We've got an order from the fisheries institute. Their gear people want to watch trawls at work from close by, so we need a towed submersible for two observers, with no propulsion of its own. Both should be able to look out at once, and they have to steer it up, down and sideways beside the net. We'd build two a year.

It works down to 300 m at up to 5 knots, in salt water, and is stowed on deck anywhere from -10 to 40 °C. The ship's armoured cable is 14 mm thick, rated for a 15 kN pull, and breaks at about 110 kN. It can come in from level to 70° up, and 15° to either side. It brings 220 V, 300 W at most, and a telephone pair. An overload has to free the boat before the cable breaks. The ship lifts with a two-leg sling on 25 mm shackle pins, 3.5 t at most with the crew aboard, and the berth on deck is 5 m by 3.6 m. Crew and kit weigh anything from 180 to 230 kg. If the cable is lost or caught, the crew must get clear of it and come up without power. They need air for 72 hours, and one person must be able to open the hatch from inside or outside.

Price it in the middle: a working boat, with the money spent on what keeps people alive. A small steel boatyard will build it. No machine there takes a finished hull, and two boats a year won't pay for hard tooling. The ship's own mechanics will look after it with hand tools and a small lathe.

**Design reasoning**

Three cases size this boat. At 300 m the sea presses with 1,025 × 9.81 × 300 = 3.0 MPa. At 5 knots, or 2.57 m/s, the flow's pressure is ½ × 1,025 × 2.57² = 3.4 kPa. And once the cable is gone, nothing that brings the crew home may need power.

**Two faces at the windows**

A sphere carries pressure best, but two people seated abreast need about 1.6 m, which shows the flow 2.0 m². A 1.2 m cylinder shows it 1.1 m². I take the cylinder, with hemispherical heads, 2.63 m long overall. Most people can't sit up in it: from the cushions to the ring frames there is 0.87 m at most. So the crew lie face down side by side, with their heads in the bow behind three windows.

The shell is 12.7 mm S355 plate, rolled in two halves. Its hoop stress is 3.0 × 600 / 12.7 = 142 MPa, 2.5 times under yield. Without frames, such a tube would buckle at about 4.3 MPa, which leaves too little for a yard's out-of-roundness. Five laser-cut rings, at most 380 mm apart, cure that. The hatch trunk cuts the shell, so it starts as a ring 31.75 mm thick.

The windows are acrylic cones, 130 mm clear and 50 mm thick, which the sea pushes into their seats. The hatch lid opens outward for the same reason. Rings and bosses that carry seals are 316, because rust under an O-ring is a leak.

A torsion spring bears about 225 of the lid's 250 N m, so (250 − 225) / 0.43 m = 58 N starts it. Near 20° open, the effort rises to about 100 N. Three dogs turn from a wheel outside, and are themselves the handles inside. The opening is 520 mm across, or 464 mm between the dogs' catches.

**Flying on the end of a cable**

To get down beside the net, I could make the boat several hundred kilograms heavy. But then a lost cable means a sinking boat. I make it neutral and let two wings pull it down. Each has 0.81 m² and gives 0.81 × 3.4 kPa = 2.75 kN at a lift coefficient of 1. Their shafts point at the hull's axis, so the bosses stand square in the shell; they droop 23°.

The lift acts about 52 mm ahead of the shaft, which makes 143 N m. I rate the drive at 250 N m, for the seals' drag and for a centre of lift that wanders aft as a wing stalls. Motor-driven rams would need power, so each wing has a bought, self-locking 80:1 worm gearbox and a handwheel. At 40% efficiency that is 250 / (80 × 0.4) = 7.8 N m, or 110 N at the handle. The worm also holds the wing.

The sea pushes each 80 mm seal land inward with 3.0 MPa × 5,030 mm² = 15 kN. A shoulder passes that to the outer of two tapered roller bearings, and so keeps it off the gearbox. The spar is a 63.5 mm tube; the lift bends it to about 73 MPa at the root.

The rudder is worked by a hand lever, a long shaft between the couches and a drag link in the tail. A plunger holds the lever in steps of about 6° of rudder. The rated 50 N m takes 50 × 71 / 100 / 0.23 = 154 N at the lever's end with the rudder amidships, and less toward the stops.

**Letting go**

The cable is potted in a barrel with a bell mouth, good for 20° to either side. Its eye swings through 80° between two plates welded to the bow head. Two 316 links hold the eye, each necked to 8.5 × 6.35 mm, so they part at 2 × 54 mm² × 555 MPa = 60 kN. They lie 38° above level, and their pins run in slots. A level cable from straight ahead therefore has to pull harder: 60 / (cos 38° − 0.2 sin 38°) = 90 kN with a friction of 0.2. But 316 can reach about 680 MPa, which makes it 90 × 680 / 555 = 110 kN, the cable's own limit.

The eye's pin must stay straight until then, or it may jam in its slots. A plain 25 mm pin would see 30 kN × 30 mm / 1,534 mm³ = 590 MPa with the pull along the slots, and bend. So I make it of 2205 duplex steel, which yields at 450 MPa, and 38 mm thick between the links. With a level cable each slot also bears on it with 90 × sin 38° / 2 = 28 kN, 40 mm from where the eye pulls. That makes 28 × 40 = 1,120 N m across the slots. Along them, links and friction make 30 × 30 + 0.2 × 28 × 40 = 1,124 N m. Together they come to 1,587 N m, or 295 MPa, and 361 MPa with the strongest 316. The pin's 25 mm ends see about 270 MPa.

For a release on purpose, I don't want the pull on a rod through the hull. The links hang on a hook between the plates, with the pull 35 mm under its pivot. Its tail bears only a sixth of the pull, on a half-moon rod. A quarter turn of a hand lever lets the tail fall past, and the cable's pull draws links and eye out.

To rise, blowing tanks isn't enough at depth. Two 4 litre bottles at 200 bar give 8 × (200 − 31) / 31 = 44 litres there, and the tanks and wings hold about 236. So a 121 kg steel block hangs in the keel, and a lever and push-pull cable turn its key. Losing it gains 105 kg of lift. If the boat lies on the bottom, it rises off the block. Other ballast stays in the keel to keep her upright.

Ten loose plates of 6.2 kg even out the crew's weight.

**What the yard can build**

Nothing takes the finished hull, so seats and shaft bosses are welded in with 0.3 mm left on each side, then bored or ground with portable tools clamped to the hull. Plates are laser-cut; heads and lid are spun; shafts, bosses and bushes are turned or sawn from bright bar. The keel's shoe is a sand casting in ductile iron.

For the fairings, 3 mm steel would weigh 24 kg/m², and laminate costs moulds and many hours. I choose 5 mm ASA, vacuum-formed over plugs, at 5.4 kg/m². It grows far more than steel, so its screws clamp sleeves in wide holes. The ballast tanks are rotationally moulded HDPE. They need four moulds, the tooling I like least at this volume, and two boats a year won't pay for them: the tanks must be redrawn for welding from HDPE sheet. Sheet can't follow the round heads as they do, so their shape, seams and fixings have to be worked out anew, and with them how much they hold.

Gearboxes, bearings, valves, lamps, batteries and breathing gear are bought. Wires and air pass one bolted plate with twelve ways, behind the hatch. The fairing over it comes off sideways with the hatch in place. In the snout the cable's lead has a plug that pulls apart at release.

The order is: weld the hull, keel and tail; bore and grind the seats; paint; fit windows and plate; pressure test the empty hull; then wings and tow gear. Apart from the shafts, whatever isn't welded into the cabin goes in through the hatch. Then come the covers, with the lid fitted before the last of them, those over the back.

**Against the brief**

- Depth, 300 m: to be tested. The plain shell has its factor of 2.5, but I trust the sums least round the hatch opening, which needs a finite-element check first.
- Speed, 5 knots: a wing's 143 N m is within the drive's 250; met. Fatigue at the spar's weld to its shaft has to be worked out. How far the rudder carries her sideways has to be tried at sea.
- Cable: 15 kN puts 139 MPa in the links' necks, which yield at about 205; met for a steady pull. Their fatigue, and the whole tow's drag at 5 knots and 300 m, have to be worked out. Angles met, with 80° and 20°. Overload from straight ahead: the links part at 60 to 110 kN, and the eye's pin, at 361 of its 450 MPa at worst, stays straight until they do; missed with the strongest 316, so the necks must be cut to each plate's tested strength. With a level cable hard over to one side, the eye also rubs on the plates, which may carry the overload past 110 kN; the necks must allow for that friction, once worked out, and then be tested.
- Power: the 24 V loads total 9.6 A, or 230 W, and the supply draws 270 W at most; met.
- Lift: about 3.0 t manned, or 3.24 t with tanks and wings full; not shown, as this estimate is only 7% under 3.5 t. Her masses must be added up, then weighed. The lugs take 25 mm pins.
- Berth: about 4.5 × 3.2 m; met for size. Safe stowage on deck is missed: she needs a cradle. Without it 3 t can topple onto someone, so one with lashings must be designed and delivered with her. Where it bears on keel and hull, and what a rolling ship puts on it, has to be worked out.
- Crew of 180 to 230 kg: the plates span 62 kg, for crews of about 175 to 235 kg; the span is met, but where it lies hangs on the same estimate; to be trimmed afloat.
- Getting clear and rising without power: met by calculation while the cable pulls forward or up; lever forces to be tested. For a cable that has parted near the ship and hangs straight down, it counts as missed until it has been tested. The fender at the nose turns it forward, so it pulls at the eye about 25° below level, or 63° off the slots. With a friction of 0.2, cos 63° − 0.2 sin 63° = 0.28 of that pull is left to draw the eye out. Should it stick, a cable cutter that the crew can work by hand from the cabin must be added; where it grips the cable, and how it is worked through the hull, would have to be worked out.
- Air for 72 h: four reserve canisters give 4 × 32 / 2 = 64 h without power. The scrubbers should add about 22 h; to be tested.
- Hatch: about 100 N at worst to lift the lid; to be tried with a large person in thick clothes.
- No hard tooling: missed for the ballast tanks, which need four moulds.
- Deck at -10 to 40 °C: missed. From 20 to 40 °C a back cover outgrows the hull by 1,664 × 20 × 0.00008 = 2.7 mm, but its seams are 1 mm wide; they must be widened.
- Salt water: six zinc anodes protect her; their life has to be worked out.
- Upkeep on board: not shown. How hand tools draw the wings' pressed-in bushes has to be worked out.
- Price: not costed.

The other weak spot is the surface after an emergency. With the weight gone, the lid open and one person on the sill's edge, I estimate a metacentric height of only 23 mm and 20° of heel. With the tanks still flooded the sill stands just 0.12 m clear. So the crew must blow the tanks before they open the lid, and leave one at a time. A wave can still swamp the open hatch, so leaving her afloat is a last resort: otherwise the crew stay shut in, on their reserve of air, until the ship has lifted them aboard. An engraved plate beside the latch says so, glued to the underside of the sill; the handbook, still to be written, must say so too. The hazard stays open: she needs a higher sill or more stability.

The model doesn't show these changes yet: it still has the moulded tanks, narrow seams and present necks, and it lacks the cradle and the cable cutter.

design.py (build123d, millimetres) builds the pieces and their assembly, and ends with product, the parts list, where each made piece names the folder of its shop programs. Part 1 of 6:

FILE: design.py
"""Tetis-N, a towed two-person observation submersible: 4.5 m long, 3.2 m across the wings, 300 m working depth.

Sizes count from the pressure hull's axis: x forward, y to port, z up.
"""

from contextlib import contextmanager
from functools import cache
from math import acos, asin, atan2, cos, degrees, hypot, pi, radians, sin, sqrt, tan

from build123d import *
from build123d.topology import SkipClean


# Stock plate, sheet and bar (inch sizes)
T32, T19, T16, T13, T10, T6, T5, T3, T2 = 31.75, 19.05, 15.88, 12.7, 9.53, 6.35, 4.76, 3.04, 1.9
BAR_D, ROD_D = 22.225, 19.05  # control shafts; cross bars
WELD_GAP = 0.1
FINISH = 0.3  # left on each side of a seat or bore, and cut away after welding
EDGE_BREAK = 0.3  # on the cut edges that a hand meets; they are drawn square
PITCH = {3: 0.5, 4: 0.7, 5: 0.8, 6: 1, 8: 1.25, 10: 1.5, 12: 1.75, 16: 2, 36: 2, 70: 2}  # ISO metric: coarse to M16, fine beyond
RELIEF = {16: (13, 4), 36: (33, 5)}  # DIN 76: diameter, width
TAP_DRILL = {3: 2.5, 4: 3.3, 5: 4.2, 6: 5, 8: 6.8, 10: 8.5, 12: 10.2, 16: 14, 36: 34}
CLEAR = {4: 4.5, 5: 5.5, 6: 6.6, 8: 9, 10: 11, 12: 13.5, 16: 17}  # ISO 273: medium to M12, fine for M16
SIDES = (-1, 1)  # starboard, port

# Pressure hull
AXIS_Z = 1110  # above the keel's sole
HULL_R, HULL_T = 600, T13  # plate thickness
BORE_R = HULL_R - HULL_T
AFT_X, BOW_X = -700, 730  # girth seams
FRAME_X, OPEN_FRAME_X, FORE_FRAME_X = (-660, -440, -80), 280, 660
FRAME_R, FLOOR_Z = 527, -410  # inner edge of the ring frames, top of their floors
LIMBER_D, LIMBER_Y, LIMBER_Z = 60, 70, -475
PROBE_Z = -555  # leak probe in the bilge

PORTS = ((0, -12), (-66, -16), (66, -16))  # bearing from the bow, elevation
SEAT_D, SEAT_FOOT, SEAT_L = 320, 540, 70
SEAT_BEVEL = 18  # on the cabin side, where the knuckles pass it
WINDOW_D, WINDOW_T, WINDOW_LAND = 140, 50, 5
GASKET_D, GASKET_T, GASKET_ROOM = 258, 3, 2.5
RETAINER_BORE, RETAINER_PCD, RETAINER_SCREWS = 216, 290, 8
WINDOW_Z = SEAT_L - GASKET_ROOM - WINDOW_T
WINDOW_CONE = ((WINDOW_D / 2 - 5, WINDOW_Z - 5), (WINDOW_D / 2 + WINDOW_T - WINDOW_LAND + 1, WINDOW_Z + WINDOW_T - WINDOW_LAND + 1))  # radius and z at both ends of the seat

# Penetrator plate
PEN_X, PEN_FOOT, PEN_L = -260, 555, 57  # midway between two frames, which leaves room for the torch on both sides
PEN_D, PEN_BORE, PEN_PCD, PEN_SCREWS = 260, 190, 230, 7  # so spaced, the screws miss the hinge lugs
PEN_T, PEN_SPIGOT, PLUG_PCD, PLUGS = 22, 16, 140, 12
PEN_GROOVE = (PEN_BORE - 6.6, -11, -6)  # ISO 3601 piston groove for 182 x 4: diameter, from, to
PLUG_H, PLUG_STEM, PLUG_REACH, PLUG_OUTLET_Z = 40, 50, 30, 28
GAS_PLUGS, PEN_PORT_X = (3, 8), 26  # which of the twelve carry air; the depth sensor and the sea gauge's valve
GAS_STEM, GAS_HOLE_D, GAS_NUT_H = 60, 12.4, 6  # the air elbows drop into plain holes, are pointed outward and drawn down by a nut
HULL_VALVE_L, HULL_VALVE_SOCKET, HULL_HANDLE_Z = 115, 13, 92  # the handle hangs clear below the seat

# Trunk and hatch
TRUNK_X, TRUNK_R, TRUNK_T = 280, 330, T13  # wall
TRUNK_RING_T, TRUNK_FOOT, TRUNK_JOINT_Z = T32, 425, 700  # the thick ring that frames the opening in the shell
SILL_Z = 865  # sealing face
FACING, FACED_R, HOLD_DOWN_R = 1.5, 258, 251.5  # coaming and lid ring are faced after welding, held by their ears
RING_T = T19 - FACING
COAMING_R, OPENING_R, CATCH_R, CATCH_W = 340, 260, 232, 60
NOTICE_SIZE, NOTICE_R = (150, 34, 1.5), 281  # under the coaming, outside the dogs' sweep
CATCH_DROP, CATCH_FLAT, CATCH_RAMP, CATCH_RISE = 6.3, (-5, 25), 45, 2.5
HATCH_SEAL_R, HATCH_GROOVE_W, HATCH_GROOVE_DEPTH = 302.5, 10.5, 6.4  # ISO 3601 face groove; the ring is stretched over its inner wall
LID_BORE_R, DOME_R, CROWN_R, KNUCKLE_R, DOME_SKIRT = 275, 320, 640, 64, 6.2  # DIN 28011 dished end
DOME_Z = SILL_Z + RING_T
CROWN_Z = DOME_SKIRT - sqrt((CROWN_R - KNUCKLE_R) ** 2 - (DOME_R - KNUCKLE_R) ** 2)  # centre of the crown
HINGE_X, HINGE_Z, HINGE_EYE_R, HATCH_OPEN = -150, 850, 40, 100
ARM_Y, HINGE_LUG_Y, HINGE_PIN_L = 88, 101.2, 280  # inner faces
ARM_BACK = ((-240, 875), (-248, 935), (-198, 1012), (-100, 1070), (0, 1090), (110, 1084), (205, 1058))
SPRING_WIRE, SPRING_R, SPRING_PITCH, SPRING_TURNS, SPRING_LEG = 14.287, 52.5, 15, 10.25, 88
SLEEVE_D, SLEEVE_BORE = 84, 22.5
HINGE_BORE, HINGE_BUSH_BORE = 25.4, 22.3  # seat and fitted bore of a 7/8 x 1 x 1/2 in wrapped bush
SPRING_WOUND = 103  # degrees from free to shut: 225 N m of the lid's 250, which leaves 60 N to lift at its middle
STAY_R, STAY_ANGLE, STAY_LOBE_R, STAY_STROKE, STAY_NUT_H = 60, 165, 15, 6.2, 10.8  # the plunger that holds the hatch open
LID_VALVE_Y, VALVE_BOSS_D, VALVE_HOLE_D, VALVE_BOSS_L = 130, 31.75, 32, 16  # equalising and relief valves, in the lid, which is the first to come out of the water
VALVE_HANDLE_D, VALVE_HANDLE_Z = 6, -36  # across the outer end of the equalising valve's spindle
BAR_REACH = 72  # along each leg
BAR_OFFSET = SPRING_R + (SPRING_WIRE + ROD_D) / 2
LID_BAR, FIXED_BAR = (HINGE_X - BAR_OFFSET, HINGE_Z + BAR_REACH), (HINGE_X + BAR_REACH, HINGE_Z - BAR_OFFSET)
LID_GLAND_Z, HATCH_WHEEL_Z, HATCH_WHEEL_D = 1030, 1095, 200
DOG_ANGLES, DOG_REACH, DOG_HUB_D, DOG_HUB_L, DOG_SEAT, DOG_PIN_Z = (0, 120, 240), 230, 68, 60, 20, 46
DOG_D, DOG_SOCKET_D, DOG_SOCKET_DEPTH = 31.75, 32, 10  # the three bear 10 kN, or 0.35 bar in the cabin; they are also the spokes that the crew turn the latch by
TRACK_D, TRACK_W, TRACK_BORE, TRACK_SIDE, TRACK_STUD, TRACK_PITCH = 32, 14, 21, 0.6, 25, 1.5  # ISO 7063 track roller KR 32, M12 x 1.5
TRACK_SHANK, DOG_SEAT_L = 12, 13  # the plain length of its stud, and of the reamed seat that carries it
DOG_SLACK = 0.1  # under the catches, once the sea has seated the lid; afloat the seal takes it up, and the lid tilts about its hinge
LATCH_ARM_L = 44
DOG_Z = SILL_Z - RING_T - CATCH_DROP - DOG_SLACK - TRACK_D / 2
DOG_HUB_Z = DOG_Z - DOG_SEAT

# Shaft glands: one size for the hatch, both releases and the steering shaft
GLAND_D, GLAND_L, TOW_GLAND_L, GLAND_BORE, GLAND_WAIST = 76.2, 80, 130, 34, 25
HEAD_HOLE_D = 76.5  # for a gland boss
BUSH_L, BUSH_FLANGE_D, BUSH_FLANGE_T, BUSH_BORE = 36, 44, 4, 22.4  # the bore closes 0.05 when it is pressed in
SEAL_Z, SEAL_GROOVE_D, SEAL_GROOVE_W = 14, 27.2, 4  # ISO 3601 rod groove for 22 x 3
HUB_BORE, COLLAR_L, END_PLAY = 22.25, 24, 0.2
PIN_D, PIN_L, PIN_GRIP = 8, 40, 0.04  # ISO 8740, and what its ridges grip by once it is driven in
LONG_PIN_L = 50
PIN_SINK_D = 11  # a cross hole that has to pass the O-rings is countersunk and polished
LOCK_THREAD, LOCK_PIN_D, LOCK_HOLE_D, LOCK_DEPTH, LOCK_STROKE = 12, 6, 6.3, 7, 9  # indexing plunger as safety pin
DETENT_D, DETENT_LIFT = 8, 3.5  # the cone that keeps the latch shut, yet lets it be turned from either side
STOP_R, STOP_DEPTH, TURN = 30, 18, 90
LEVER_L, LEVER_W = 230, 20
STOP_LEAD = degrees(asin((LEVER_W + PIN_D) / 2 / STOP_R))
STOP_ANGLES = (-STOP_LEAD, TURN + STOP_LEAD)
KEY_PIN_D, KEY_END = 10, 16  # cross pin of the ballast release, and its distance from the rod's end
KEYHOLE_D, KEYHOLE_L, KEYHOLE_W = 24, 50, 13
WEIGHT_GAP, WEIGHT_ROOM = 2, 5  # fore and aft: the drop weight meets the fixed ballast before its pins or the rod feel it

# Wings. Each is also a ballast tank of 53 l, shut at the root and open at the tip
WING_X, ANHEDRAL, INCIDENCE, WING_SWING = 500, 23, 4, 15
FOIL_T, GLUE, BLUNT = 4, 0.15, 6  # skin, bond line, and what is cut off the trailing edge
BEAD, LAND = 2, 80  # the skins lie on the ribs at the spar only; elsewhere on a bead of elastic adhesive, which lets them grow and shrink
WING = ((622, 305, -905, 140), (1510, 270, -350, 86))  # station, leading edge, trailing edge, thickness
SPAR_D, SPAR_WALL, INNER_RIB, MID_RIB, OUTER_RIB = 63.5, 6.35, 840, 1060, 1280
WING_CABLE_X, WING_CABLE_HOLE, POD_SCREW_X = 95, 30, (165, -130, -200)
POD_D, POD_WALL, POD_L, POD_END_L, POD_X, POD_ROUND, POD_SPIGOT = 215.9, 7.938, 690, 85, -40, 68, 15
POD_TUBE_L = POD_L - 2 * POD_END_L
WING_PORT, WING_PORT_H, WING_FLOOD_X, WING_FLOOD_D = (-110, 46), 15, -75, 40  # the air hose's elbow, under the root's crest; the flood hole, through the pod
FITTING_PITCH = 1.5  # in the root rib: M16 x 1.5 for the cable gland (EN 62444), M12 x 1.5 for the banjo bolt (DIN 7643)
POD_HOLE_D, POD_DRAIN_D, POD_ACCESS_D = 20, 25, 14
POD_LAMP_D, POD_LAMP_L, POD_POCKET, POD_FLOOR, POD_PLUG_D, POD_PLUG_L, POD_PLUG_HOLE = 76, 63, 55, 20, 20, 45, 30
POD_LAMP_SCREWS, POD_LAMP_GRIP = ((-30, 0), (30, 0)), 50
POD_RAIL_D, POD_RAIL_X = 5, (-40, 160)
POD_RAIL_Y = sqrt(POD_D * POD_RAIL_D)

# Wing drives
WING_BOSS_D, WING_BOSS_FOOT, WING_BOSS_L, WING_BOSS_WAIST, WING_BOSS_PCD = 140, 475, 137, 90, 120  # so far inboard, the cranks have 50 mm of room all round
JOURNAL_D, BEARING_D, BEARING_W, CUP_W, BEARING_SPAN = 70, 100, 20, 16, 75  # ISO 355 tapered roller bearings 32914, back to back
LAND_D, WING_BUSH_L, WING_FLANGE_D, WING_FLANGE_T, WING_SEAL_Z = 80, 20, 112, 6, (3, 13)
WING_GROOVE_D, WING_GROOVE_W = 86.6, 5  # ISO 3601 rod groove for 80 x 4
JOURNAL_PLAY, LAND_PLAY, SEAT_PLAY = 0.03, 0.24, 0.04  # off the shaft; the seal bush closes 0.06 when it is pressed in
SHAFT_NUT_D, SHAFT_NUT_H = 92, 12  # M70 x 2
SHOULDER_Z = WING_BOSS_FOOT + 2 * BEARING_W + BEARING_SPAN  # the sea's thrust goes from here into the outer bearing
BASE_Z = WING_BOSS_FOOT - T13
WHEEL_SEAT_D, SPIGOT_L = 50, 160
KEY_W, KEY_H, KEY_L, KEY_DEPTH = 14, 9, 45, 5.5  # DIN 6885 A
KEY_SEAT_W, KEYWAY_R = KEY_W - 0.04, WHEEL_SEAT_D / 2 + 3.8  # P9 in the shaft
GEAR_RATIO, CASE_W, CASE_H, CASE_REACH, CASE_SCREWS, CASE_GRIP = 80, 150, 60, 110, (124, 120), 49
WORM_Y, WORM_D, WORM_L, WORM_SHAFT_D, WHEEL_W, WHEEL_HUB_D = 80, 30, 50, 20, 24, 70
WORM_Z, WHEEL_STOP_R, WHEEL_STOP_D = BASE_Z - CASE_H / 2, 50, 12
WORM_SHAFT_ENDS, WORM_PIN_D, WORM_PIN_L = (-75, 208), 6, 32
HANDWHEEL_X, HANDWHEEL_D, HANDWHEEL_HUB, HANDLE_L = 178, 160, 30, 68
SINK_D, SINK_DEPTH = 17.92, 4.96  # ISO 10642 M8

# Keel, skid and ballast. The shoe is fixed and takes the ground; the drop weight hangs in its slot, and ends above its sole
KEEL_Z, KEEL_AFT, KEEL_FORE, KEEL_RAKE, KEEL_R, KEEL_T = -1009, -940, 490, 18, 2400, T19
KEEL_VENT_X, KEEL_VENT_D = (-600, -100), 28
KEEL_X = (KEEL_AFT + KEEL_FORE) / 2
KEEL_AXIS_Y = sqrt(KEEL_R**2 - ((KEEL_FORE - KEEL_X) * cos(radians(KEEL_RAKE))) ** 2) - 0.02
SHOE = ((-930, 16, 14), (-800, 47, 38), (-600, 87, 74), (-405, 109, 99), (-225, 116, 108), (0, 106, 106), (105, 95, 99), (300, 61, 79), (410, 36, 52), (480, 16, 14))  # x, half width, depth
SHOE_Z = KEEL_Z - 2
WEIGHT_X, BLOCK_L, BLOCK_W, BLOCK_H, POCKET_D, POCKET_DEPTH = -150, 500, 101.6, 304.8, 50, 45
BLOCK_SUNK, SHOE_SLOT_GAP = 72, 4
FIXED_BALLAST = {-1: (381, 114.3), 1: (304.8, 381)}  # length and height of the wedges abaft and ahead of the drop weight
TROUGH, TROUGH_DEPTH = ((-660, 36), (-420, 62), (120, 62), (340, 26)), 40  # x, half width
SHOE_SCREWS, SHOE_GRIP, SHOE_SINK_D, SHOE_HOLE_D = (-560, -460, 160, 260), 62, 40, 17.5  # M16
SHOE_SEAT_D, SHOE_SEAT_DEPTH = 30, 4  # spot face under each head, cut through the cast skin
HANGER_L, HANGER_W, HANGER_SCREWS = 200, 100, (150, 64)
GUIDE_X, GUIDE_D, GUIDE_L, GUIDE_DEPTH = 200, 20, 100, 40
BLOCK_Z = SHOE_Z - BLOCK_SUNK
HANGER_Z = BLOCK_Z + BLOCK_H
KEEL_DECK_Z, BALLAST_GLAND_Z = HANGER_Z + 32, -612
SKID_W, SKID_H, SKID_WALL, SKID_CORNER, SKID_L, SKID_RISE, SKID_NOSE = 50.8, 31.75, 4.76, 7, 1280, 3, (-850, -993)
SKID_NOTCH = 0.1
HEEL_L, HEEL_RISE, HEEL_ROOT = 370, 13, 55

# Ballast release, worked from the bow by a push-pull cable
BALLAST_CRANK_ANGLE, RELEASE_PIVOT, RELEASE_ANCHOR, TRAY_ANCHOR = 135, (240, 420), (-135, 64), (-40, 62)
PIVOT_D, PIVOT_BORE, PIVOT_L, PIVOT_WASHER_T, SWIVEL_H = 12, 12.1, 25, 2.5, 20  # ISO 7379
ANCHOR_H, ANCHOR_D = PIVOT_WASHER_T + T19 + SWIVEL_H, 16

# Tail frame, skeg, rudder and stabilisers
GIRDER_Y, GIRDER_T, STERN_X = 53, T5, -2640  # outer faces of the girders and of the tow cheeks
GIRDER_GAP = 2 * (GIRDER_Y - GIRDER_T)
SOLE_AFT, SOLE_START, SOLE_L = (-2505, -318), 300, 1040
TAIL_FRAME_X = (-1480, -2090, -2620)
SKEG_X, SKEG_SPAR_D, SKEG_RIB = -1880, 25.4, 20
STOCK_X, STOCK_D, STOCK_ENDS, BLADE_TUBE_D, BLADE_TUBE_WALL = -2260, 34.925, (-886, -14), 44.45, 4.5
RUDDER = ((-812, 119, -144, 66), (-345, 111, -220, 74))
BLADE_FOOT, BLADE_PIN_Z, BLADE_PLAY = -838, -826, 2.5  # room over the blade, for the welded frame's scatter
STOCK_BOSS_D, STOCK_BOSS_L, STOCK_BOSS_BORE, STOCK_FLANGE_T = 62, 40, 45, 6
TILLER_BORE = STOCK_D + 0.25
TILLER_L, TILLER_Z, CRANK_L, CRANK_ROOM, LINK_Y = 100, -37, 71, 4, 110
BALL_D, BALL_W, BALL_SPACER, ROD_END_L, ROD_END_THREAD, LINK_ROD_L = 15.9, 12, 4, 36, 16, 66  # ISO 12240-4 K, M8
STEER_YAW, STEER_PITCH, SPACER_BORE = 2.2, 7, 8.2  # the shaft runs down between the couches to a lever in the bow
PEDESTAL_X, PEDESTAL_R, INDEX_R, INDEX_HOLES = 975, 105, 90, 11  # a hole for each 6 degrees of rudder
TUNNEL_X, TUNNEL_W, TUNNEL_H, TUNNEL_BEND_R = (-86, 666), 114, 100, 5  # covers the shaft, and is the step under the hatch
STABILISER_X, STABILISER_Z, STUB_D, SOCKET_D, SOCKET_L, SOCKET_BOLT_Y = -2335, -5, 38.1, 44.45, 260, 95
STABILISER = ((205, 140, -308, 60), (600, 140, -308, 60))
STUB_START, STUB_WALL, STUB_HOLE_D, SOCKET_WALL, SOCKET_HOLE_D = 20, 4.76, 44, 3, 8.2
FOAM_X, FOAM_Z, FOAM_L, FOAM_H, FOAM_W, FOAM_BOLT_Z = (-1880, -1570), -20, 300, 400, 95.6, (-30, -130)
SOUNDER_X, SOUNDER_L, SOUNDER_W, SOUNDER_H, SOUNDER_HOLES, SOUNDER_GRIP = -1405, 200, 90, 50, 150, 13
SOUNDER_Y, SOUNDER_DUCT_Z = -150, -335  # to starboard, so that its beam passes the skid

# Tow gear and lifting lugs
TOW_RISE, TOW_REACH, TOW_SWING, TOW_GLAND_R = 38, 985, 80, 615
TOW_X, TOW_Z = BOW_X + TOW_REACH * cos(radians(TOW_RISE)), TOW_REACH * sin(radians(TOW_RISE))
CHEEK_AFT, CHEEK_GAP = 800, 2 * (GIRDER_Y - T13)
STEM = ((1385, 70), (1411, 215))
FENDER_AFT, FENDER_RISE, FENDER_L, FENDER_T, FENDER_HOLES, FENDER_GRIP = (1545, 380), 31, 345, 44.45, (50, 172, 295), 20
FENDER_W, FENDER_CORNER, FENDER_SINK_D, WASHER_T = 101.6, 12, 20, 1.6
TOW_PIN_D, ROLLER_D, ROLLER_BORE, ROLLER_REACH = 25, 38, 25.2, 890
TOW_PIN_L = 100  # stays within the cheeks when the shoe lies hard over to one side
EYE_PIN_D = 38  # between the links
LINK_W, LINK_NECK, LINK_NECK_R, LINK_GAP = 48, 8.5, 22, 64  # the two weak links part at 60 kN, four times the rated pull
HOOK_PIVOT, HOOK_BOSS_R, HOOK_OPEN, HOOK_TAIL_H = (842, 35), 28, 30, 18  # along the tow's line and above it
JAW_R, JAW_FLAT, JAW_BACK, JAW_BACK_R = 23, (-8, 4), (880, 9), 54
SEAR_D, SEAR_FLANGE_T, SEAR_L, SEAR_FLAT = 44.45, 6, 20, 10
TOW_PLUG, TOW_PLUG_L, TOW_PLUG_FOOT = (1345, 785), 90, 24
EYE_D, EYE_BACK, EYE_HEAD, EYE_SHANK_D, EYE_L = 62, 32, 40, 44, 170
EYE_BORE, EYE_DUCT_D, EYE_DUCT_Z, EYE_SOCKET_DEPTH, EYE_THREAD = 38.5, 16, 125, 53, 30  # the lead leaves well beyond the stops
EYE_LAND, EYE_RELIEF_D = 20, 42  # it bears on the middle of its pin only, and so yaws without prising the weak links
SLIPPER_W, SLIPPER_H, SLIPPER_L, SLIPPER_Z = 79, 60, 28, 98  # leads a side pull into the cheeks
BARREL_BORE, BARREL_THREAD, CONE_D, CONE_L, TOW_STOP_REACH = 15, 26, 27, 50, 70
BELL_Z, BELL_R, BELL_ANGLE = 26, 150, 20  # the mouth that the cable bends over when it pulls to one side
AFT_LUG, FORE_LUG, LUG_HOLE_D = (-660, 795), (700, 1070), 27  # for 25 mm shackle pins
CHEEK_WINDOWS = (((845, 690), (965, 690), (965, 930), (845, 935)), ((1035, 690), (1275, 690), (1275, 790), (1205, 790), (1205, 878), (1035, 922)))  # off the line of the pull; they take weight from aloft
AFT_LUG_R, FORE_LUG_R, AFT_LUG_BASE, FORE_LUG_BASE = 45, 60, (-734, -560), (626, 790)

# Post
POST_X, POST_L, POST_W, POST_TOP, POST_SEAT_Z = -895, 320, 190, 1025, HULL_R + WELD_GAP
POST_SCREWS, POST_DUCT_X, BEACON_X, AERIAL_X = (90, 236), -85, 42, -92
POST_SHELL_R = POST_W / 2 - 4
BEACON_BASE_H, BEACON_DOME_H, AERIAL_L = 85, 130, 420

# Fairings. Rows: x, half width, height of the widest line, top, bottom, fullness of side, crown and belly
SKIN_T = 5
BODY = (
    (-2700, 171, 0, 192, -128, 0.62, 0.70, 0.62),
    (-2400, 184, 0, 236, -150, 0.62, 0.70, 0.62),
    (-2150, 204, 0, 264, -165, 0.62, 0.70, 0.62),
    (-1890, 234, 0, 292, -180, 0.62, 0.70, 0.62),
    (-1650, 266, 0, 324, -195, 0.62, 0.68, 0.62),
    (-1500, 292, 0, 360, -215, 0.61, 0.66, 0.60),
    (-1380, 322, 0, 415, -260, 0.59, 0.62, 0.58),
    (-1250, 372, 0, 512, -340, 0.56, 0.58, 0.56),
    (-1150, 434, 0, 582, -420, 0.55, 0.56, 0.55),
    (-1050, 512, 0, 640, -510, 0.53, 0.56, 0.55),
    (-900, 587, 0, 690, -587, 0.51, 0.58, 0.55),
    (-800, 612, 0, 712, -612, 0.50, 0.59, 0.55),
    (-700, 619, 0, 726, -620, 0.49, 0.60, 0.55),
    (-480, 619, 0, 740, -620, 0.48, 0.60, 0.55),
    (-200, 619, 0, 730, -620, 0.48, 0.60, 0.55),
    (0, 619, 0, 718, -620, 0.48, 0.60, 0.55),
    (120, 619, 0, 735, -620, 0.47, 0.61, 0.55),
    (280, 619, 0, 880, -620, 0.43, 0.69, 0.55),
    (440, 618, 0, 1000, -620, 0.41, 0.76, 0.55),
    (600, 618, 0, 1012, -620, 0.41, 0.77, 0.55),
    (720, 618, 10, 1012, -580, 0.42, 0.77, 0.55),
    (850, 601, 70, 1010, -450, 0.44, 0.76, 0.55),
    (1000, 546, 180, 1000, -250, 0.47, 0.74, 0.55),
    (1150, 458, 310, 975, 0, 0.50, 0.72, 0.55),
    (1300, 365, 425, 917, 195, 0.53, 0.68, 0.55),
    (1450, 282, 505, 845, 315, 0.55, 0.64, 0.55),
    (1600, 204, 550, 742, 412, 0.56, 0.60, 0.55),
    (1720, 142, 563, 660, 478, 0.56, 0.58, 0.55),
    (1800, 94, 565, 615, 518, 0.55, 0.55, 0.55),
    (1900, 24, 565, 574, 556, 0.55, 0.55, 0.55),
)
SEAM = 1  # between panels
BEDDING = 0.04  # a flat foot beds so far on the round hull
HEM_Z, DECK_Z, TAIL_SEAM_X, BOW_SEAM_X, BELLY_FORE_X, DECK_AFT_X, NOSE_X = 40, 880, -1385, 280, -1150, 400, 1865
CHIN_X, CHIN_RISE, NECK_Z = 600, 16, 727  # where the bow panels' lower edge starts to climb, and where they leave the trunk
SPINE_Y, SPINE_SPLAY = 106, 7  # the seam along the back: its half width at the tail, and how it spreads toward the trunk
SPINE_FOOT_Z = 398  # the spine's tip is blunt, so that it stands on the router
DRAIN_ROW, DRAIN_PITCH, DRAINS, DRAIN_D, BELLY_DRAIN = (-1590, 128), 28, 7, 20, (-1718, 12)  # let the tail flood and drain
RIM_Y, TRUNK_CUT_R, HATCH_CUT_R, SLOT_PLAY = GIRDER_Y + 0.5, 346, 360, 4
LAMP_EYE, LAMP_EYE_R, LAMP_EYE_TILT = (1170, 385), (125, 58), 30
FLOOD_R, FLOOD_T, FLOOD_BACK, LAMP_POST_D = (165, 80), 50, 26, 38.1
LAMP_SPIGOT_D, LAMP_SPIGOT_L, LAMP_NECK_D, LAMP_SCREW_Z = 20, 26, 14, 13
BOSS_D, BOSS_L, RUBBER_T = BAR_D, 14.5, 3
SKIN_HOLE, SLEEVE_FLANGE_D, SLEEVE_FLANGE_T, SLEEVE_PLAY = 14, 22, 1, 0.1  # 3 mm of play each way round the sleeves
FRAME_BACK = SKIN_T + BOSS_L + 0.7  # edge of the girders and cheeks under the skin
BOW_FRAME_X, FRAME_LAND = 720, 30
COVER_FRAMES = {  # carry the bow covers' edges against the ram pressure: x, heights of the screws, (y, z) of the foot's upper and lower ends
    "Flank frame": (340, (420,), (420, 400), (490, 310)),
    "Brow frame": (1000, (835,), (GIRDER_Y, 890), (GIRDER_Y, 815)),
    "Temple frame": (1245, (835,), (GIRDER_Y, 885), (GIRDER_Y, 815)),
    "Snout frame": (1500, (415, 570, 735), (GIRDER_Y, 775), (GIRDER_Y, 385)),
    "Nose frame": (1700, (565,), (GIRDER_Y, 615), (GIRDER_Y, 510)),
}
COVER_STRUTS = {"Cheek strut": (900, 180), "Chin strut": (1095, 230)}  # x and height of a screw along the lower edge
STEM_SCREW, GUSSET_TOP, GUSSET_FOOT = (1255, 272), 30, 70  # the foremost one
SNOUT_HOLE, SNOUT_HOLE_D, SNOUT_WINDOW = (1556, 620), 40, (140, (145, 570))  # floods the snout; lightens its frame
BACK_SCREW_X, BOW_SCREW_X = (-590, -340, -90, 80), (430, 560)
GIRDER_SCREW_X, HEM_SCREW_X, CROWN_SCREW = (-1310, -1190), -1000, (-430, 45)
CLEAT_H, CLEAT_TOP, CLEAT_FOOT, CLEAT_PLAY, BACK_CLEAT_TILT, BOW_CLEAT_TILT = 15.2, 18, 60, 0.12, 1.8, 4  # welded to the hull under the hems
HYDROPHONE_X, VENT_X, VENT_BORE, VENT_STEM = -1410, (-1653, -2400), 9, 20
SHELL_ANODE, HEAD_ANODES = (-660, -40), ((14, 20), (-14, 20), (16, 35), (-16, 35))  # x and elevation; degrees round from the keel and aft

# Ballast tanks, 130 l besides the wings, which fill the snout and the root of the tail under the fairings
# A section is a flat and five arcs. Each tank: the headings at which the arcs meet, then for both ends x, top of the flat, radii of crown and shoulder
BOW_TANK = ((3, -38, -119, -129), (1480, 672, 190, 83), (780, 683, 635, 40))
TAIL_TANK = ((-26, -113, -171, -183), (-1462, 307, 328, 80), (-1180, 482, 470, 50))
TANK_WALL, TANK_CORNER, TANK_ROUND, TANK_LIP, TANK_CLEAR, FLOOD_HOLE_D = 6, 30, 15, 40, 10, 40
BOW_TANK_SCREWS, TAIL_TANK_SCREWS = ((1000, 640), (1340, 655), (1400, 400)), ((-1385, -50), (-1385, 270), (-1260, 400))
BOW_VENT, BOW_FLOOD, TAIL_VENT, TAIL_FLOOD = (1370, 105), (1345, 105), (110, 450), (-1400, 130)
RIVET_NUT_D, RIVET_NUT_L, RIVET_FLANGE_T, TANK_BOSS_D, TANK_BOSS_H = 11, 22, 1.5, 24, 12
TANK_Y = GIRDER_Y + RIVET_FLANGE_T
WING_VALVE = (330, 670)  # y and z of a wing tank's vent valve, on the bow frame

# Cabin, gas and electrics
RAIL_Y, RAIL_W, RAIL_T, RAIL_AFT = (85, 295), 50.8, 9.525, -666
COUCH_PITCH, COUCH_SECTIONS, COUCH_Y, COUCH_W = 324, 5, 196, 272
CUSHION_T, CUSHION_CORNER, CUSHION_HOLE_D = 50, 14, 20
RACK_X, RACK_L, RACK_W, OXYGEN_ANGLE, SCRUBBER_ANGLE = -370, 592, 230, 38, 76
RACK_R = sqrt((FRAME_R - 0.1) ** 2 - (RACK_W / 2) ** 2)
RACK_STRAP_X, OXYGEN_FOOT, SCRUBBER_FOOT = (-220, -20), -345, -275
UNIT_X, UNIT_HOLES, UNIT_BASE_T, SUPPLY_SIZE = 195, (150, 90), 4, (130, 100, 70)
BOTTLE_D, BOTTLE_L, BOTTLE_NECK, SCRUBBER_L = 140, 400, 30, 330
STRAP_W, STRAP_FOOT, STRAP_HOLE, STRAP_BEND_R, STRAP_DRAW, BOTTLE_SCREW = 30, 32, 21, 3, 1, 5
AIR_BOTTLE_X, AIR_BOTTLE_Z, AIR_STRAP_X = -2040, 100, (-1960, -1740)
RESERVE_X, RESERVE_Z, RESERVE_Y, RESERVE_STRAP_Z, BEAD_W, BEAD_H = -905, 100, (-315, -105, 105, 315), 85, 8, 3
BATTERY_L, BATTERY_W, BATTERY_H, BATTERY_X, BATTERY_Y, TIE_Y = 330, 172, 215, -855, 172, 25  # BCI group 31
BOX_L, BOX_W, BOX_H, BOX_WALL, BOX_LID_T = 338, 180, 258, 3.5, 6
POLE_X, POLE_Y, POLE_D, POLE_H, FUSE_H, TIE_L, VALVE_H, STEM_L = 120, 45, 17, 20, 36, 295, 40, 22
TRAY_X, TRAY_Z, TRAY_L = (100, 470), -514, 340
TRIM_L, TRIM_W, TRIM_Y, TRIM_HOLES, TRIM_GRIP = 300, 150, 190, 240, (110, 32, 10)  # the hand hole: length, width, offset
TRIM_PLATES, TRIM_STUD_L = (1, 4), 118  # in each after and each forward stack; the studs take five
BOARD_L, BOARD_W, BOARD_T, BOARD_SPACER = 160, 100, 2.4, 10
BOARD_CASE, BOARD_LID_SCREWS, CASE_WALL, CASE_LID_T, CASE_POST_D, ENTRY_D = (196, 136, 52), (178, 118), 2.5, 3, 12, 11
BOARD_LIFT = CASE_WALL + BOARD_SPACER
SWITCH_CASE, SWITCH_CASE_AT, SWITCH_CASE_SCREWS = (242, 74, 58), (13, -55), ((-75, -27), (15, -27), (15, -83))
MASK_X, MASK_ANGLE, MASK_CASE, MASK_SCREWS = 470, 73, (220, 110, 80), ((-125, 0), (125, 0))  # beside each shoulder
SHELF_HAND_HOLE = (290, 130)  # under each battery: the girth seam is painted and inspected through it
PANEL_BEARING, PANEL_RISE, PANEL_R, PANEL_SIZE, PANEL_SCREWS = 33, 7, 480, (290, 240), (260, 210)  # between the viewports, facing the crew
INDICATOR, COMPASS, SEA_GAUGE, GAS_MONITOR, AIR_GAUGE, BLOW_VALVE = ((x, y) for y in (45, -45) for x in (-88, 0, 88))
CHARGING_VALVE, GYRO_L = (44, -100), 90
TELEPHONE, CABIN_LAMP, BREAKER, BATTERY_BREAKER, TOGGLES = (-35, 45), (95, 55), (50, -55), (105, -55), [(x, -60) for x in (-90, -60, -30, 0)]
BREAKER_SIZE, TOGGLE_SIZE, BREAKER_POLE = (44, 60, 50), (18, 30, 26), 10
PANEL_EARTH, EARTH_R, EARTH_ANGLE, EARTH_STUD_H = (-122, -35), 556, 60, 14
TERMINAL_PITCH, TERMINAL_Y, TERMINAL_Z = 13.5, 42, BOARD_LIFT + BOARD_T + 4
TERMINALS = (  # along the two long edges of the board, from aft
    ("supply", "switch 1", "port flood lamp", "starboard flood lamp", "switch 2", "port pod lamp", "starboard pod lamp", "switch 3", "beacon", "vent valves"),
    ("battery", "port scrubber", "starboard scrubber", "telephone", "indicator", "port wing sensor", "starboard wing sensor", "leak probe", "cabin", "switch 4"),
)

ON_BASE = (Align.CENTER, Align.CENTER, Align.MIN)
X, Y, Z = Vector(1, 0, 0), Vector(0, 1, 0), Vector(0, 0, 1)


# ---------------------------------------------------------------- shared features
def polar(r, angle, centre=(0, 0)):
    return centre[0] + r * cos(radians(angle)), centre[1] + r * sin(radians(angle))


def bearing(azimuth, elevation):
    """Unit vector, so many degrees to port of the bow and above level."""
    level, rise = polar(1, elevation)
    return Vector(*polar(level, azimuth), rise)


def at(origin, z_dir=Z, x_dir=None):
    return Location(Plane(origin=origin, x_dir=x_dir, z_dir=z_dir))


def way(place, direction=Z):
    """A direction of that place, in the frame that it stands in."""
    return (place * Pos(direction)).position - place.position


def rod(d, length, start, along):
    return Solid.make_cylinder(d / 2, length, Plane(origin=start, z_dir=along))


def room(x=(-3000, 3000), y=(-1600, 1600), z=(-1600, 1600)):
    return Solid.make_box(x[1] - x[0], y[1] - y[0], z[1] - z[0], Plane((x[0], y[0], z[0])))


def cross_hole(d, centre, along, length=100):
    """Drills right through, square to the piece's axis."""
    add(rod(d, length, Vector(centre) - along * (length / 2), along), mode=Mode.SUBTRACT)


def blind_hole(d, depth, mouth, along=-Z):
    """Drills to that depth, with the 118 degree point beyond it."""
    point = Solid.make_cone(d / 2, 0, 0.3 * d, Plane(origin=Vector(mouth) + along * depth, z_dir=along))
    add(rod(d, depth, mouth, along).fuse(point), mode=Mode.SUBTRACT)


def pilot_for(d):
    """The drill that goes before a reamer."""
    return round(d - (0.2 if d <= 13 else 0.5), 1)


def reamed_hole(d, depth, mouth, along=-Z):
    blind_hole(pilot_for(d), depth, mouth, along)
    add(rod(d, depth, mouth, along), mode=Mode.SUBTRACT)


def tapped_hole(d, depth, mouth, along=-Z):
    blind_hole(TAP_DRILL[d], depth + 3 * PITCH[d], mouth, along)
    add(rod(d, depth, mouth, along), mode=Mode.SUBTRACT)


def holes(d, *centres):
    """Round holes in the open sketch."""
    with Locations(*centres):
        Circle(d / 2, mode=Mode.SUBTRACT)


def grid(pitch, centre=(0, 0)):
    return [(centre[0] + a * pitch[0] / 2, centre[1] + b * pitch[1] / 2) for a in SIDES for b in SIDES]


def circle_of(pcd, count, start=0):
    return [polar(pcd / 2, start + 360 * k / count) for k in range(count)]


def rounded_outline(corners, radius):
    with BuildSketch() as outline:
        Polygon(*corners, align=None)
        fillet(outline.vertices(), radius)
    return outline.sketch


def section(*corners):
    """Half section of a round piece, from (radius, z) corners; a third number chamfers that corner."""
    with BuildSketch(Plane.XZ) as half:
        Polygon(*[c[:2] for c in corners], align=None)
        for r, z, size in (c for c in corners if len(c) == 3):
            chamfer(half.vertices().sort_by_distance((r, z, 0))[0], size)
    return half.sketch


def solve(f, low, high):
    """Where f changes its sign between low and high."""
    rising = f(high) > f(low)
    for _ in range(30):
        middle = (low + high) / 2
        low, high = (low, middle) if (f(middle) > 0) == rising else (middle, high)
    return middle


def bezier(points, u):
    return sum((Vector(p) * w for p, w in zip(points, ((1 - u) ** 3, 3 * u * (1 - u) ** 2, 3 * u * u * (1 - u), u**3))), Vector())


def sphere_landing(start, along, centre_x):
    """Where a line from outside first meets the head about centre_x."""
    offset = start - X * centre_x
    return start + along * (-offset.dot(along) - sqrt(offset.dot(along) ** 2 - offset.length**2 + HULL_R**2))


# ---------------------------------------------------------------- the faired surface
def faired(rows, x):
    """The row at x, on curves through the given rows that never overshoot them."""
    k = min(max(sum(r[0] <= x for r in rows) - 1, 0), len(rows) - 2)

    def slopes(i):
        before, after = ([(b - a) / (rows[j + 1][0] - rows[j][0]) for a, b in zip(rows[j], rows[j + 1])] for j in (max(i - 1, 0), min(i, len(rows) - 2)))
        return [2 * p * q / (p + q) if p * q > 0 else 0 for p, q in zip(before, after)]

    step = rows[k + 1][0] - rows[k][0]
    t = (x - rows[k][0]) / step
    return [(1 + 2 * t) * (1 - t) ** 2 * a + t * (1 - t) ** 2 * step * p + t * t * (3 - 2 * t) * b + t * t * (t - 1) * step * q for a, b, p, q in zip(rows[k], rows[k + 1], slopes(k), slopes(k + 1))][1:]


@cache
def body_row(x):
    near = [faired(BODY, x + 10 * k) for k in range(-4, 5)]
    return [sum(v * (5 - abs(k)) for v, k in zip(column, range(-4, 5))) / 25 for column in zip(*near)]


def skin(x, t):
    """A point of the outer surface; t runs from the belly (-1) by the widest line (0) over the crown (1) to starboard (2)."""
    half, mid, top, bottom, side, crown, belly = body_row(x)
    u, sign = (2 - t, -1) if t > 1 else (t, 1)
    rise, side, crown = (top - mid, side, crown) if u >= 0 else (bottom - mid, belly, belly)
    u = abs(u)
    a, b, c, d = (1 - u) ** 3, 3 * u * (1 - u) ** 2, 3 * u * u * (1 - u), u**3
    return Vector(x, sign * half * (a + b + crown * c), mid + rise * (side * b + c + d))


def skin_normal(x, t):
    return (skin(x, t + 1e-4) - skin(x, t - 1e-4)).cross(skin(x + 0.5, t) - skin(x - 0.5, t)).normalized()


def under_skin(x, t, depth):
    """The point of the same section that lies so deep under the surface."""
    n = skin_normal(x, t)
    return skin(x, t) - Vector(0, n.Y, n.Z) * (depth / (1 - n.X**2))


def turn_at_height(x, z):
    return solve(lambda t: skin(x, t).Z - z, -1, 1)


def turn_at_width(x, y, depth, low=0, high=1):
    return solve(lambda t: under_skin(x, t, depth).Y - y, low, high)


def on_skin(x, t, side=1):
    """A place on the outer surface, z outward."""
    t = t if side > 0 else 2 - t
    return at(skin(x, t), skin_normal(x, t))


def skin_curves(x, turns, depth):
    curves = []
    for a, b in zip(turns, turns[1:]):
        ends = [(under_skin(x, t + step, depth) - under_skin(x, t, depth)) * ((b - a) / 6 / step) for t, step in ((a, 1e-3), (b, -1e-3))]
        curves.append(Edge.make_spline([under_skin(x, a + (b - a) * k / 6, depth) for k in range(7)], ends, parameters=list(range(7)), scale=False))
    return curves


def lofted(outline, start, end, run_out=0):
    """A solid through the outlines of all stations from start to end, lofted bay by bay; run_out adds a short bay at each end."""
    bays = round((end - start) / 240)
    stations = [start + (end - start) * k / (6 * bays) for k in range(6 * bays + 1)]
    if run_out:
        stations = [*(start - run_out * k / 6 for k in range(6, 0, -1)), *stations, *(end + run_out * k / 6 for k in range(1, 7))]
    wires = [outline(x) for x in stations]
    return Solid(Shell([*(f for k in range(0, len(wires) - 1, 6) for f in Shell.make_loft(wires[k : k + 7]).faces()), Face(wires[0]), Face(wires[-1])]))


def panel(start, end, turns):
    """A stretch of fairing, one skin thick."""

    def band(x):
        edges = [Edge.make_line(skin(x, t), under_skin(x, t, SKIN_T)) for t in (turns[0], turns[-1])]
        return Wire([*skin_curves(x, turns, 0), *skin_curves(x, turns, SKIN_T), *edges])

    return lofted(band, start, end)


def crown_line(start, end, y, back=FRAME_BACK):
    """(x, z) along the top of an upright plate that stands under the skin at y."""
    stations = [start + (end - start) * k / 24 for k in range(25)]
    return [(x, under_skin(x, turn_at_width(x, y, back), back).Z) for x in stations]


def frame_line(x, low, high):
    """(y, z) round the edge of a cross frame, such that a boss anywhere on it reaches the skin."""

    def point(t):
        slope = abs(skin_normal(x, t).X)
        return under_skin(x, t, SKIN_T + bulge(over_frame(x, t, 1), BOSS_D) + BOSS_L + slope * T5 / 2 + 0.05)

    return [tuple(point(low + (high - low) * k / 32))[1:] for k in range(33)]


def over_frame(x, t, side):
    """The screw whose boss stands on the frame at x."""
    return on_skin(x + skin_normal(x, t).X * FRAME_BACK, t, side)


def depth_of(point):
    """How far under the faired surface it lies."""
    p = Vector(point.X, abs(point.Y), point.Z)
    t = solve(lambda t: (p - skin(p.X, t)).dot(skin(p.X, t + 1e-3) - skin(p.X, t - 1e-3)), -0.99, 1.01)
    return (skin(p.X, t) - p).dot(skin_normal(p.X, t))


def bulge(place, d):
    """How far the inside of the skin arches over a flat face of that diameter."""
    return max(0, *(SKIN_T - depth_of((place * Pos(*q, -SKIN_T)).position) for q in circle_of(d, 8)))


def on_cleat(x, elevation, tilt, side):
    """The top of a cleat on the hull's side; z leans so far under the radius, x points up."""
    return at(X * x + bearing(90 * side, elevation) * (HULL_R + CLEAT_H), bearing(90 * side, elevation - tilt), bearing(90 * side, elevation - tilt + 90))


def hem_cleat(x, tilt, side):
    """Stands as high up the hull as makes it reach the skin."""
    return on_cleat(x, solve(lambda elevation: depth_of(on_cleat(x, elevation, tilt, 1).position) - SKIN_T - CLEAT_PLAY, 3, 14), tilt, side)


def hem_screw(side):
    """Stands as high up the aft head as makes its boss reach the skin."""

    def screw(z):
        return on_skin(HEM_SCREW_X, turn_at_height(HEM_SCREW_X, z), side)

    def gap(z):
        foot = under_place(screw(z), BOSS_D) * Pos(0, 0, BOSS_L)
        return min(((foot * Pos(*p)).position - X * AFT_X).length for p in circle_of(BOSS_D, 24)) - HULL_R - 0.05

    return screw(solve(gap, HEM_Z + 20, HEM_Z + 60))


def under_place(place, d):
    """The place of a boss or nut, d across, that lies against the inside of the skin; z inward."""
    return place * Pos(0, 0, -SKIN_T - bulge(place, d)) * Rot(180, 0, 0)


def strut(top, foot, foot_normal):
    """Place, length and mitre of a round bar from the place top down to a face."""
    along = (foot - top.position).normalized()
    lean = foot_normal - along * foot_normal.dot(along)
    return at(top.position, along, lean.normalized()), (foot - top.position).length, degrees(acos(-foot_normal.dot(along)))


def drill_skin(places, d=SKIN_HOLE):
    add([rod(d, 20, (p * Pos(0, 0, 5)).position, -way(p)) for p in places], mode=Mode.SUBTRACT)


# ---------------------------------------------------------------- foils
def foil_line(lead, trail, thick, depth=0.0, down_to=0.0):
    """Half of a symmetric section, nose to tail, so deep under its surface."""
    chord, half = lead - trail, thick / 2
    nose = ((lead, 0), (lead - 0.04 * half, 0.7 * half), (lead - 0.16 * chord, half), (lead - 0.32 * chord, half))
    tail = (nose[-1], (lead - 0.55 * chord, half), (lead - 0.8 * chord, 0.5 * half), (trail, 0))

    def point(u):
        curve, v = (nose, u) if u < 1 else (tail, u - 1)
        ahead = (bezier(curve, v + 1e-4) - bezier(curve, v - 1e-4)).normalized()
        return bezier(curve, v) + Vector(-ahead.Y, ahead.X) * depth

    first, last = solve(lambda u: point(u).Y - down_to, -0.2, 1), solve(lambda u: point(u).Y - down_to, 1, 2.6)
    turns = [*(first + (1 - first) * k / 10 for k in range(10)), *(1 + (last - 1) * k / 8 for k in range(9))]
    return [(point(u).X, down_to if u in (first, turns[-1]) else point(u).Y) for u in turns]


def foil_curves(points, station=0):
    """The nose and the tail of a half section, which meet at its crest."""
    return [Edge.make_spline([(*p, station) for p in part], parameters=list(range(len(part)))) for part in (points[:11], points[10:])]


def foil_row(foil, station):
    share = (station - foil[0][0]) / (foil[1][0] - foil[0][0])
    return [a + (b - a) * share for a, b in zip(*foil)][1:]


def trailing_edge(foil):
    return [Vector(trail + BLUNT, 0, station) for station, _, trail, _ in foil]


def foil_skin(foil, side):
    """One half shell of a wing or fin; the halves are bonded along both edges."""
    bands = []
    for station, *row in foil:
        outer, inner = ([(x, side * y) for x, y in foil_line(*row, depth, GLUE / 2)] for depth in (0, FOIL_T))
        lands = [Edge.make_line((*outer[k], station), (*inner[k], station)) for k in (0, -1)]
        bands.append(Wire([*foil_curves(outer, station), *foil_curves(inner, station), *lands]))
    root, tip = trailing_edge(foil)
    with BuildPart() as shell:
        add(Solid.make_loft(bands, ruled=True))
        split(bisect_by=Plane(root, z_dir=Y.cross(tip - root)), keep=Keep.TOP)
    return shell.part


def rib_outline(foil, start, thickness, gap):
    """What lies so far inside the skins from start on, cut off square where it gets thin."""
    lead, trail, thick = zip(*(foil_row(foil, station) for station in (start, start + thickness)))
    upper = foil_line(min(lead), max(trail), min(thick), FOIL_T + gap, 4)
    lower = [(x, -y) for x, y in upper]
    return Face(Wire([*foil_curves(upper), *foil_curves(lower), *(Edge.make_line(upper[k], lower[k]) for k in (0, -1))]))


# ---------------------------------------------------------------- where the mechanisms lie
def side_plate(y):
    """For a plate drawn in x and z, whose thickness runs from y to starboard."""
    return at((0, y, 0), -Y, X)


def cross_plate(x, thickness, side=1):
    """For a plate drawn in y and z, centred on x; on the starboard side it is turned over."""
    return at((x - side * thickness / 2, 0, 0), X * side, Y * side)


def sloping(origin, fall):
    """For a plate or bar whose x runs forward and falls by that angle."""
    return at((origin[0], 0, origin[1]), bearing(0, 90 - fall), bearing(0, -fall))


def wing_axis(side):
    """z runs out along the span; y points up to starboard and down to port."""
    return at((WING_X, 0, 0), bearing(90 * side, -ANHEDRAL), X)


def wing_blade(side):
    return wing_axis(side) * Rot(0, 0, side * INCIDENCE)


def worm_axis(side):
    """z runs forward along the worm, x toward the wheel."""
    return wing_axis(side) * at((0, -side * WORM_Y, WORM_Z), X, Y * side)


def drive_base(side):
    """The cabin side of the drive plate: z inboard, x toward the worm."""
    return wing_axis(side) * at(Z * BASE_Z, -Z, Y * -side)


def pod_axis(side):
    return wing_blade(side) * Pos(POD_X, 0, WING[1][0] + POD_D / 2)


def pod_end_place(side, end):
    return pod_axis(side) * at(X * end * POD_TUBE_L / 2, X * end)


def pod_lamp(side):
    return pod_end_place(side, 1) * Pos(0, 0, POD_END_L - POD_POCKET)


def stabiliser_axis(side):
    return at((STABILISER_X, 0, STABILISER_Z), Y * side, X)


def rack(angle):
    """The cabin face of a rack, so many degrees to port of the crown; z toward the hull's axis."""
    out = bearing(90, 90 - angle)
    return at(X * RACK_X + out * (RACK_R - T5), -out, X)


def unit_place(angle):
    return rack(angle) * Pos(UNIT_X, 0, 0)


def hull_valve(k):
    return PLUG_PLACES[k] * at(Z * (HULL_VALVE_SOCKET - GAS_STEM), -Z, X)


def lid_valve(side):
    """The cabin face of a valve's boss in the lid, z inward."""
    out = bearing(90, degrees(acos(side * LID_VALVE_Y / CROWN_R)))
    return at(Vector(TRUNK_X, 0, DOME_Z + CROWN_Z) + out * (CROWN_R - VALVE_BOSS_L), -out, X)

def dog_end(angle):
    return at((TRUNK_X, 0, DOG_Z), bearing(angle, 0)) * Pos(0, 0, DOG_REACH)


def wing_port(side):
    """The air hose's elbow on the root rib: z inboard, x up."""
    return wing_blade(side) * at((WING_PORT[0], -side * WING_PORT[1], WING[0][0]), -Z, Y * -side)


def wing_valve(side):
    return at((BOW_FRAME_X + T5 / 2, side * WING_VALVE[0], WING_VALVE[1]), X, Z)


def mask_place(side):
    """On two bosses inside the shell, z toward the hull's axis."""
    out = bearing(90 * side, 90 - MASK_ANGLE)
    return at(X * MASK_X + out * (sqrt(BORE_R**2 - (BOSS_D / 2) ** 2) - BOSS_L), -out, X)


def terminal_spot(name):
    """On the power board."""
    side, row = next((side, row) for side, row in zip(SIDES, TERMINALS) if name in row)
    return TERMINAL_PITCH * (row.index(name) - (len(row) - 1) / 2), side * TERMINAL_Y


def panel_face(side, spot=(0, 0), lift=0):
    """A place on the face of a cabin panel: z toward the crew, y up."""
    out = bearing(side * PANEL_BEARING, PANEL_RISE)
    return at(X * BOW_X + out * PANEL_R, -out, bearing(side * PANEL_BEARING - 90, 0)) * Pos(*spot, lift)


def panel_post(side, spot):
    top, depth = panel_face(side, spot, -T3), sqrt((BORE_R - 0.1) ** 2 - hypot(*spot) ** 2) - PANEL_R - T3
    foot = top.position - way(top) * depth
    return strut(top, foot, (X * BOW_X - foot).normalized())


def along_steering(x):
    """The point of the steering shaft's axis at x."""
    return CRANK.position + STEER * ((x - CRANK.position.X) / STEER.X)


def along_gland(gland, point):
    return (point - gland.position).dot(way(gland))


def on_tow_line(reach, lift=0):
    """(x, z), so far from the bow's centre along the line of the tow and so far above it."""
    return polar(lift, TOW_RISE + 90, polar(reach, TOW_RISE, (BOW_X, 0)))


def across_cheeks(x, z):
    return at((x, 0, z), Y)


PORT_SEATS = [at(X * BOW_X + bearing(*p) * SEAT_FOOT, bearing(*p), bearing(p[0], p[1] + 90)) for p in PORTS]
PEN_SEAT = Pos(PEN_X, 0, PEN_FOOT)
PEN_PLATE = PEN_SEAT * Pos(0, 0, PEN_L)
PLUG_PLACES = [PEN_PLATE * Rot(0, 0, 15 + 360 * k / PLUGS) * Pos(PLUG_PCD / 2, 0, PEN_T) for k in range(PLUGS)]
PEN_SCREW_SPOTS = circle_of(PEN_PCD, PEN_SCREWS)
DEPTH_SENSOR, GAUGE_VALVE = (PEN_PLATE * at((side * PEN_PORT_X, 0, -PEN_SPIGOT), -Z) for side in SIDES)
HULL_EARTH = at((FORE_FRAME_X - T13 / 2, *polar(EARTH_R, EARTH_ANGLE)), -X)
HOLD_DOWNS = circle_of(2 * HOLD_DOWN_R, len(DOG_ANGLES))
HINGE = at((HINGE_X, 0, HINGE_Z), -Y, X)
STAY = polar(STAY_R, STAY_ANGLE, (HINGE_X, HINGE_Z))
EQUALISER, RELIEF_VALVE = (lid_valve(side) for side in SIDES)
LEAK_PROBE = at((FRAME_X[1] + T13 / 2, 0, PROBE_Z), X)
RESERVE_RACK = at((RESERVE_X, 0, RESERVE_Z), X, Z)

STEER = bearing(-STEER_YAW, -STEER_PITCH)  # forward along the steering shaft
STEER_UP = bearing(-STEER_YAW, 90 - STEER_PITCH)
BALL_LIFT = BALL_SPACER + BALL_W / 2
TILLER_BALL = Vector(STOCK_X + TILLER_L, 0, TILLER_Z + T19 + BALL_LIFT)
CRANK_BALL = TILLER_BALL + Vector(-6, LINK_Y, 8)
CRANK = at(CRANK_BALL - STEER_UP * CRANK_L + STEER * BALL_LIFT, STEER, STEER_UP)
LINK_WAY, LINK_L = (TILLER_BALL - CRANK_BALL).normalized(), (TILLER_BALL - CRANK_BALL).length

# Glands: the origin lies in the boss's wet face, z points into the cabin, x along the lever as it is locked
LID_GLAND = at((TRUNK_X, 0, LID_GLAND_Z), -Z, Y)
BALLAST_GLAND = at((WEIGHT_X, 0, BALLAST_GLAND_Z), Z, bearing(BALLAST_CRANK_ANGLE, 0))
TOW_WAY = bearing(0, TOW_RISE)
TOW_GLAND = at(X * BOW_X + TOW_WAY * TOW_GLAND_R, -TOW_WAY, -Y)
STEER_GLAND = at(sphere_landing(CRANK.position, STEER, AFT_X) - STEER * 30, STEER, STEER_UP)
TAIL_BEARING = CRANK * Pos(0, 0, T19 + CRANK_ROOM + BUSH_FLANGE_T)
PEDESTAL = at(along_steering(PEDESTAL_X) - STEER * GLAND_L, STEER, STEER_UP)
QUADRANT = PEDESTAL * Pos(0, 0, GLAND_L - T13)
STEER_LEVER = PEDESTAL * Pos(0, 0, GLAND_L + BUSH_FLANGE_T)
STEER_SHAFT_L = round(along_gland(CRANK, STEER_LEVER.position) + T19 + 4)

LEVER_Z, TOW_LEVER_Z = (length + BUSH_FLANGE_T for length in (GLAND_L, TOW_GLAND_L))
COLLAR_Z = -BUSH_FLANGE_T - END_PLAY - COLLAR_L
SPINDLE_ENDS = (LID_GLAND_Z - HATCH_WHEEL_Z - HANDWHEEL_HUB, LID_GLAND_Z - DOG_HUB_Z)
DETENT = LID_GLAND * Pos(STOP_R, 0, LEVER_Z + T19)
BALLAST_KEY_Z = HANGER_Z - KEY_PIN_D / 2 - BALLAST_GLAND_Z
BALLAST_KEY_WAY = bearing(90 - BALLAST_CRANK_ANGLE, 0)  # athwartships
RELEASE_OUT = bearing(PANEL_BEARING, 0)
RELEASE = at(X * BOW_X + RELEASE_OUT * RELEASE_PIVOT[0] + Z * RELEASE_PIVOT[1], RELEASE_OUT.cross(Z), -RELEASE_OUT)  # on the bracket's face, x along the locked lever
RELEASE_LEVER = RELEASE * Pos(0, 0, PIVOT_WASHER_T)
SWIVELS = (RELEASE_LEVER * Pos(-CRANK_L, 0, T19) * Rot(0, 0, 135), BALLAST_GLAND * Pos(CRANK_L, 0, LEVER_Z + T19) * Rot(0, 0, -BALLAST_CRANK_ANGLE))
ANCHORS = (RELEASE * Pos(*RELEASE_ANCHOR) * Rot(0, 0, 135), Pos(TRAY_X[0], 0, TRAY_Z) * Pos(*TRAY_ANCHOR) * Rot(0, 0, 180))  # x toward the sheath at the lever, toward the crank at the tray
TOW_PIVOT = Vector(TOW_X, 0, TOW_Z)
TOW_LINE = at(X * BOW_X, -Y, TOW_WAY)  # x along the tow, y above it
SEAR_Z = -BUSH_FLANGE_T - END_PLAY - SEAR_FLANGE_T
HOOK_TAIL = TOW_GLAND_R - SEAR_Z + 2
HOOK_STOP = polar(SEAR_D / 2 - HOOK_PIVOT[1] - ROD_D / 2, HOOK_OPEN + 90, polar(-140, HOOK_OPEN, HOOK_PIVOT))
TOW_EYE = at(TOW_PIVOT, X, Z)
TOW_PLUG_PLACE = at((TOW_PLUG[0], CHEEK_GAP / 2, TOW_PLUG[1]), -Y, X)
TOW_STOP_OFFSET = (EYE_SHANK_D + ROD_D) / 2
TOW_STOPS = [polar(TOW_STOP_OFFSET, angle + turn, polar(TOW_STOP_REACH, angle, (TOW_X, TOW_Z))) for angle, turn in ((0, -90), (TOW_SWING, 90))] + [on_tow_line(*HOOK_STOP)]
FENDER = sloping(FENDER_AFT, -FENDER_RISE)

SOLE = sloping(polar(SOLE_START, -SKID_RISE, SOLE_AFT), SKID_RISE)  # underside, at its aft end
SKID = sloping(polar(-SKID_L, -SKID_RISE, SKID_NOSE), SKID_RISE)  # axis, at its aft end
SKEG_ALONG, SOUNDER_ALONG = ((x - SOLE.position.X) / cos(radians(SKID_RISE)) for x in (SKEG_X, SOUNDER_X))
SKEG_TOP = SOLE * Pos(SKEG_ALONG, 0, 0)
SOUNDER_SHELF = SOLE * Pos(SOUNDER_ALONG, SOUNDER_Y, 0)
SOUNDER = SOUNDER_SHELF * Rot(180, 0, 0)
SKEG_DEPTH = (SKEG_TOP.position - SKID.position).dot(way(SKID)) - SKID_H / 2
SKEG = ((3 - SKEG_DEPTH, 65, -119, 46), (-3, 217, -151, 60))
HEEL = sloping(tuple((SKID * Pos(HEEL_ROOT, 0, SKID_H / 2)).position)[::2], HEEL_RISE)  # underside, at its fore end
STOCK = Pos(STOCK_X, 0, 0)
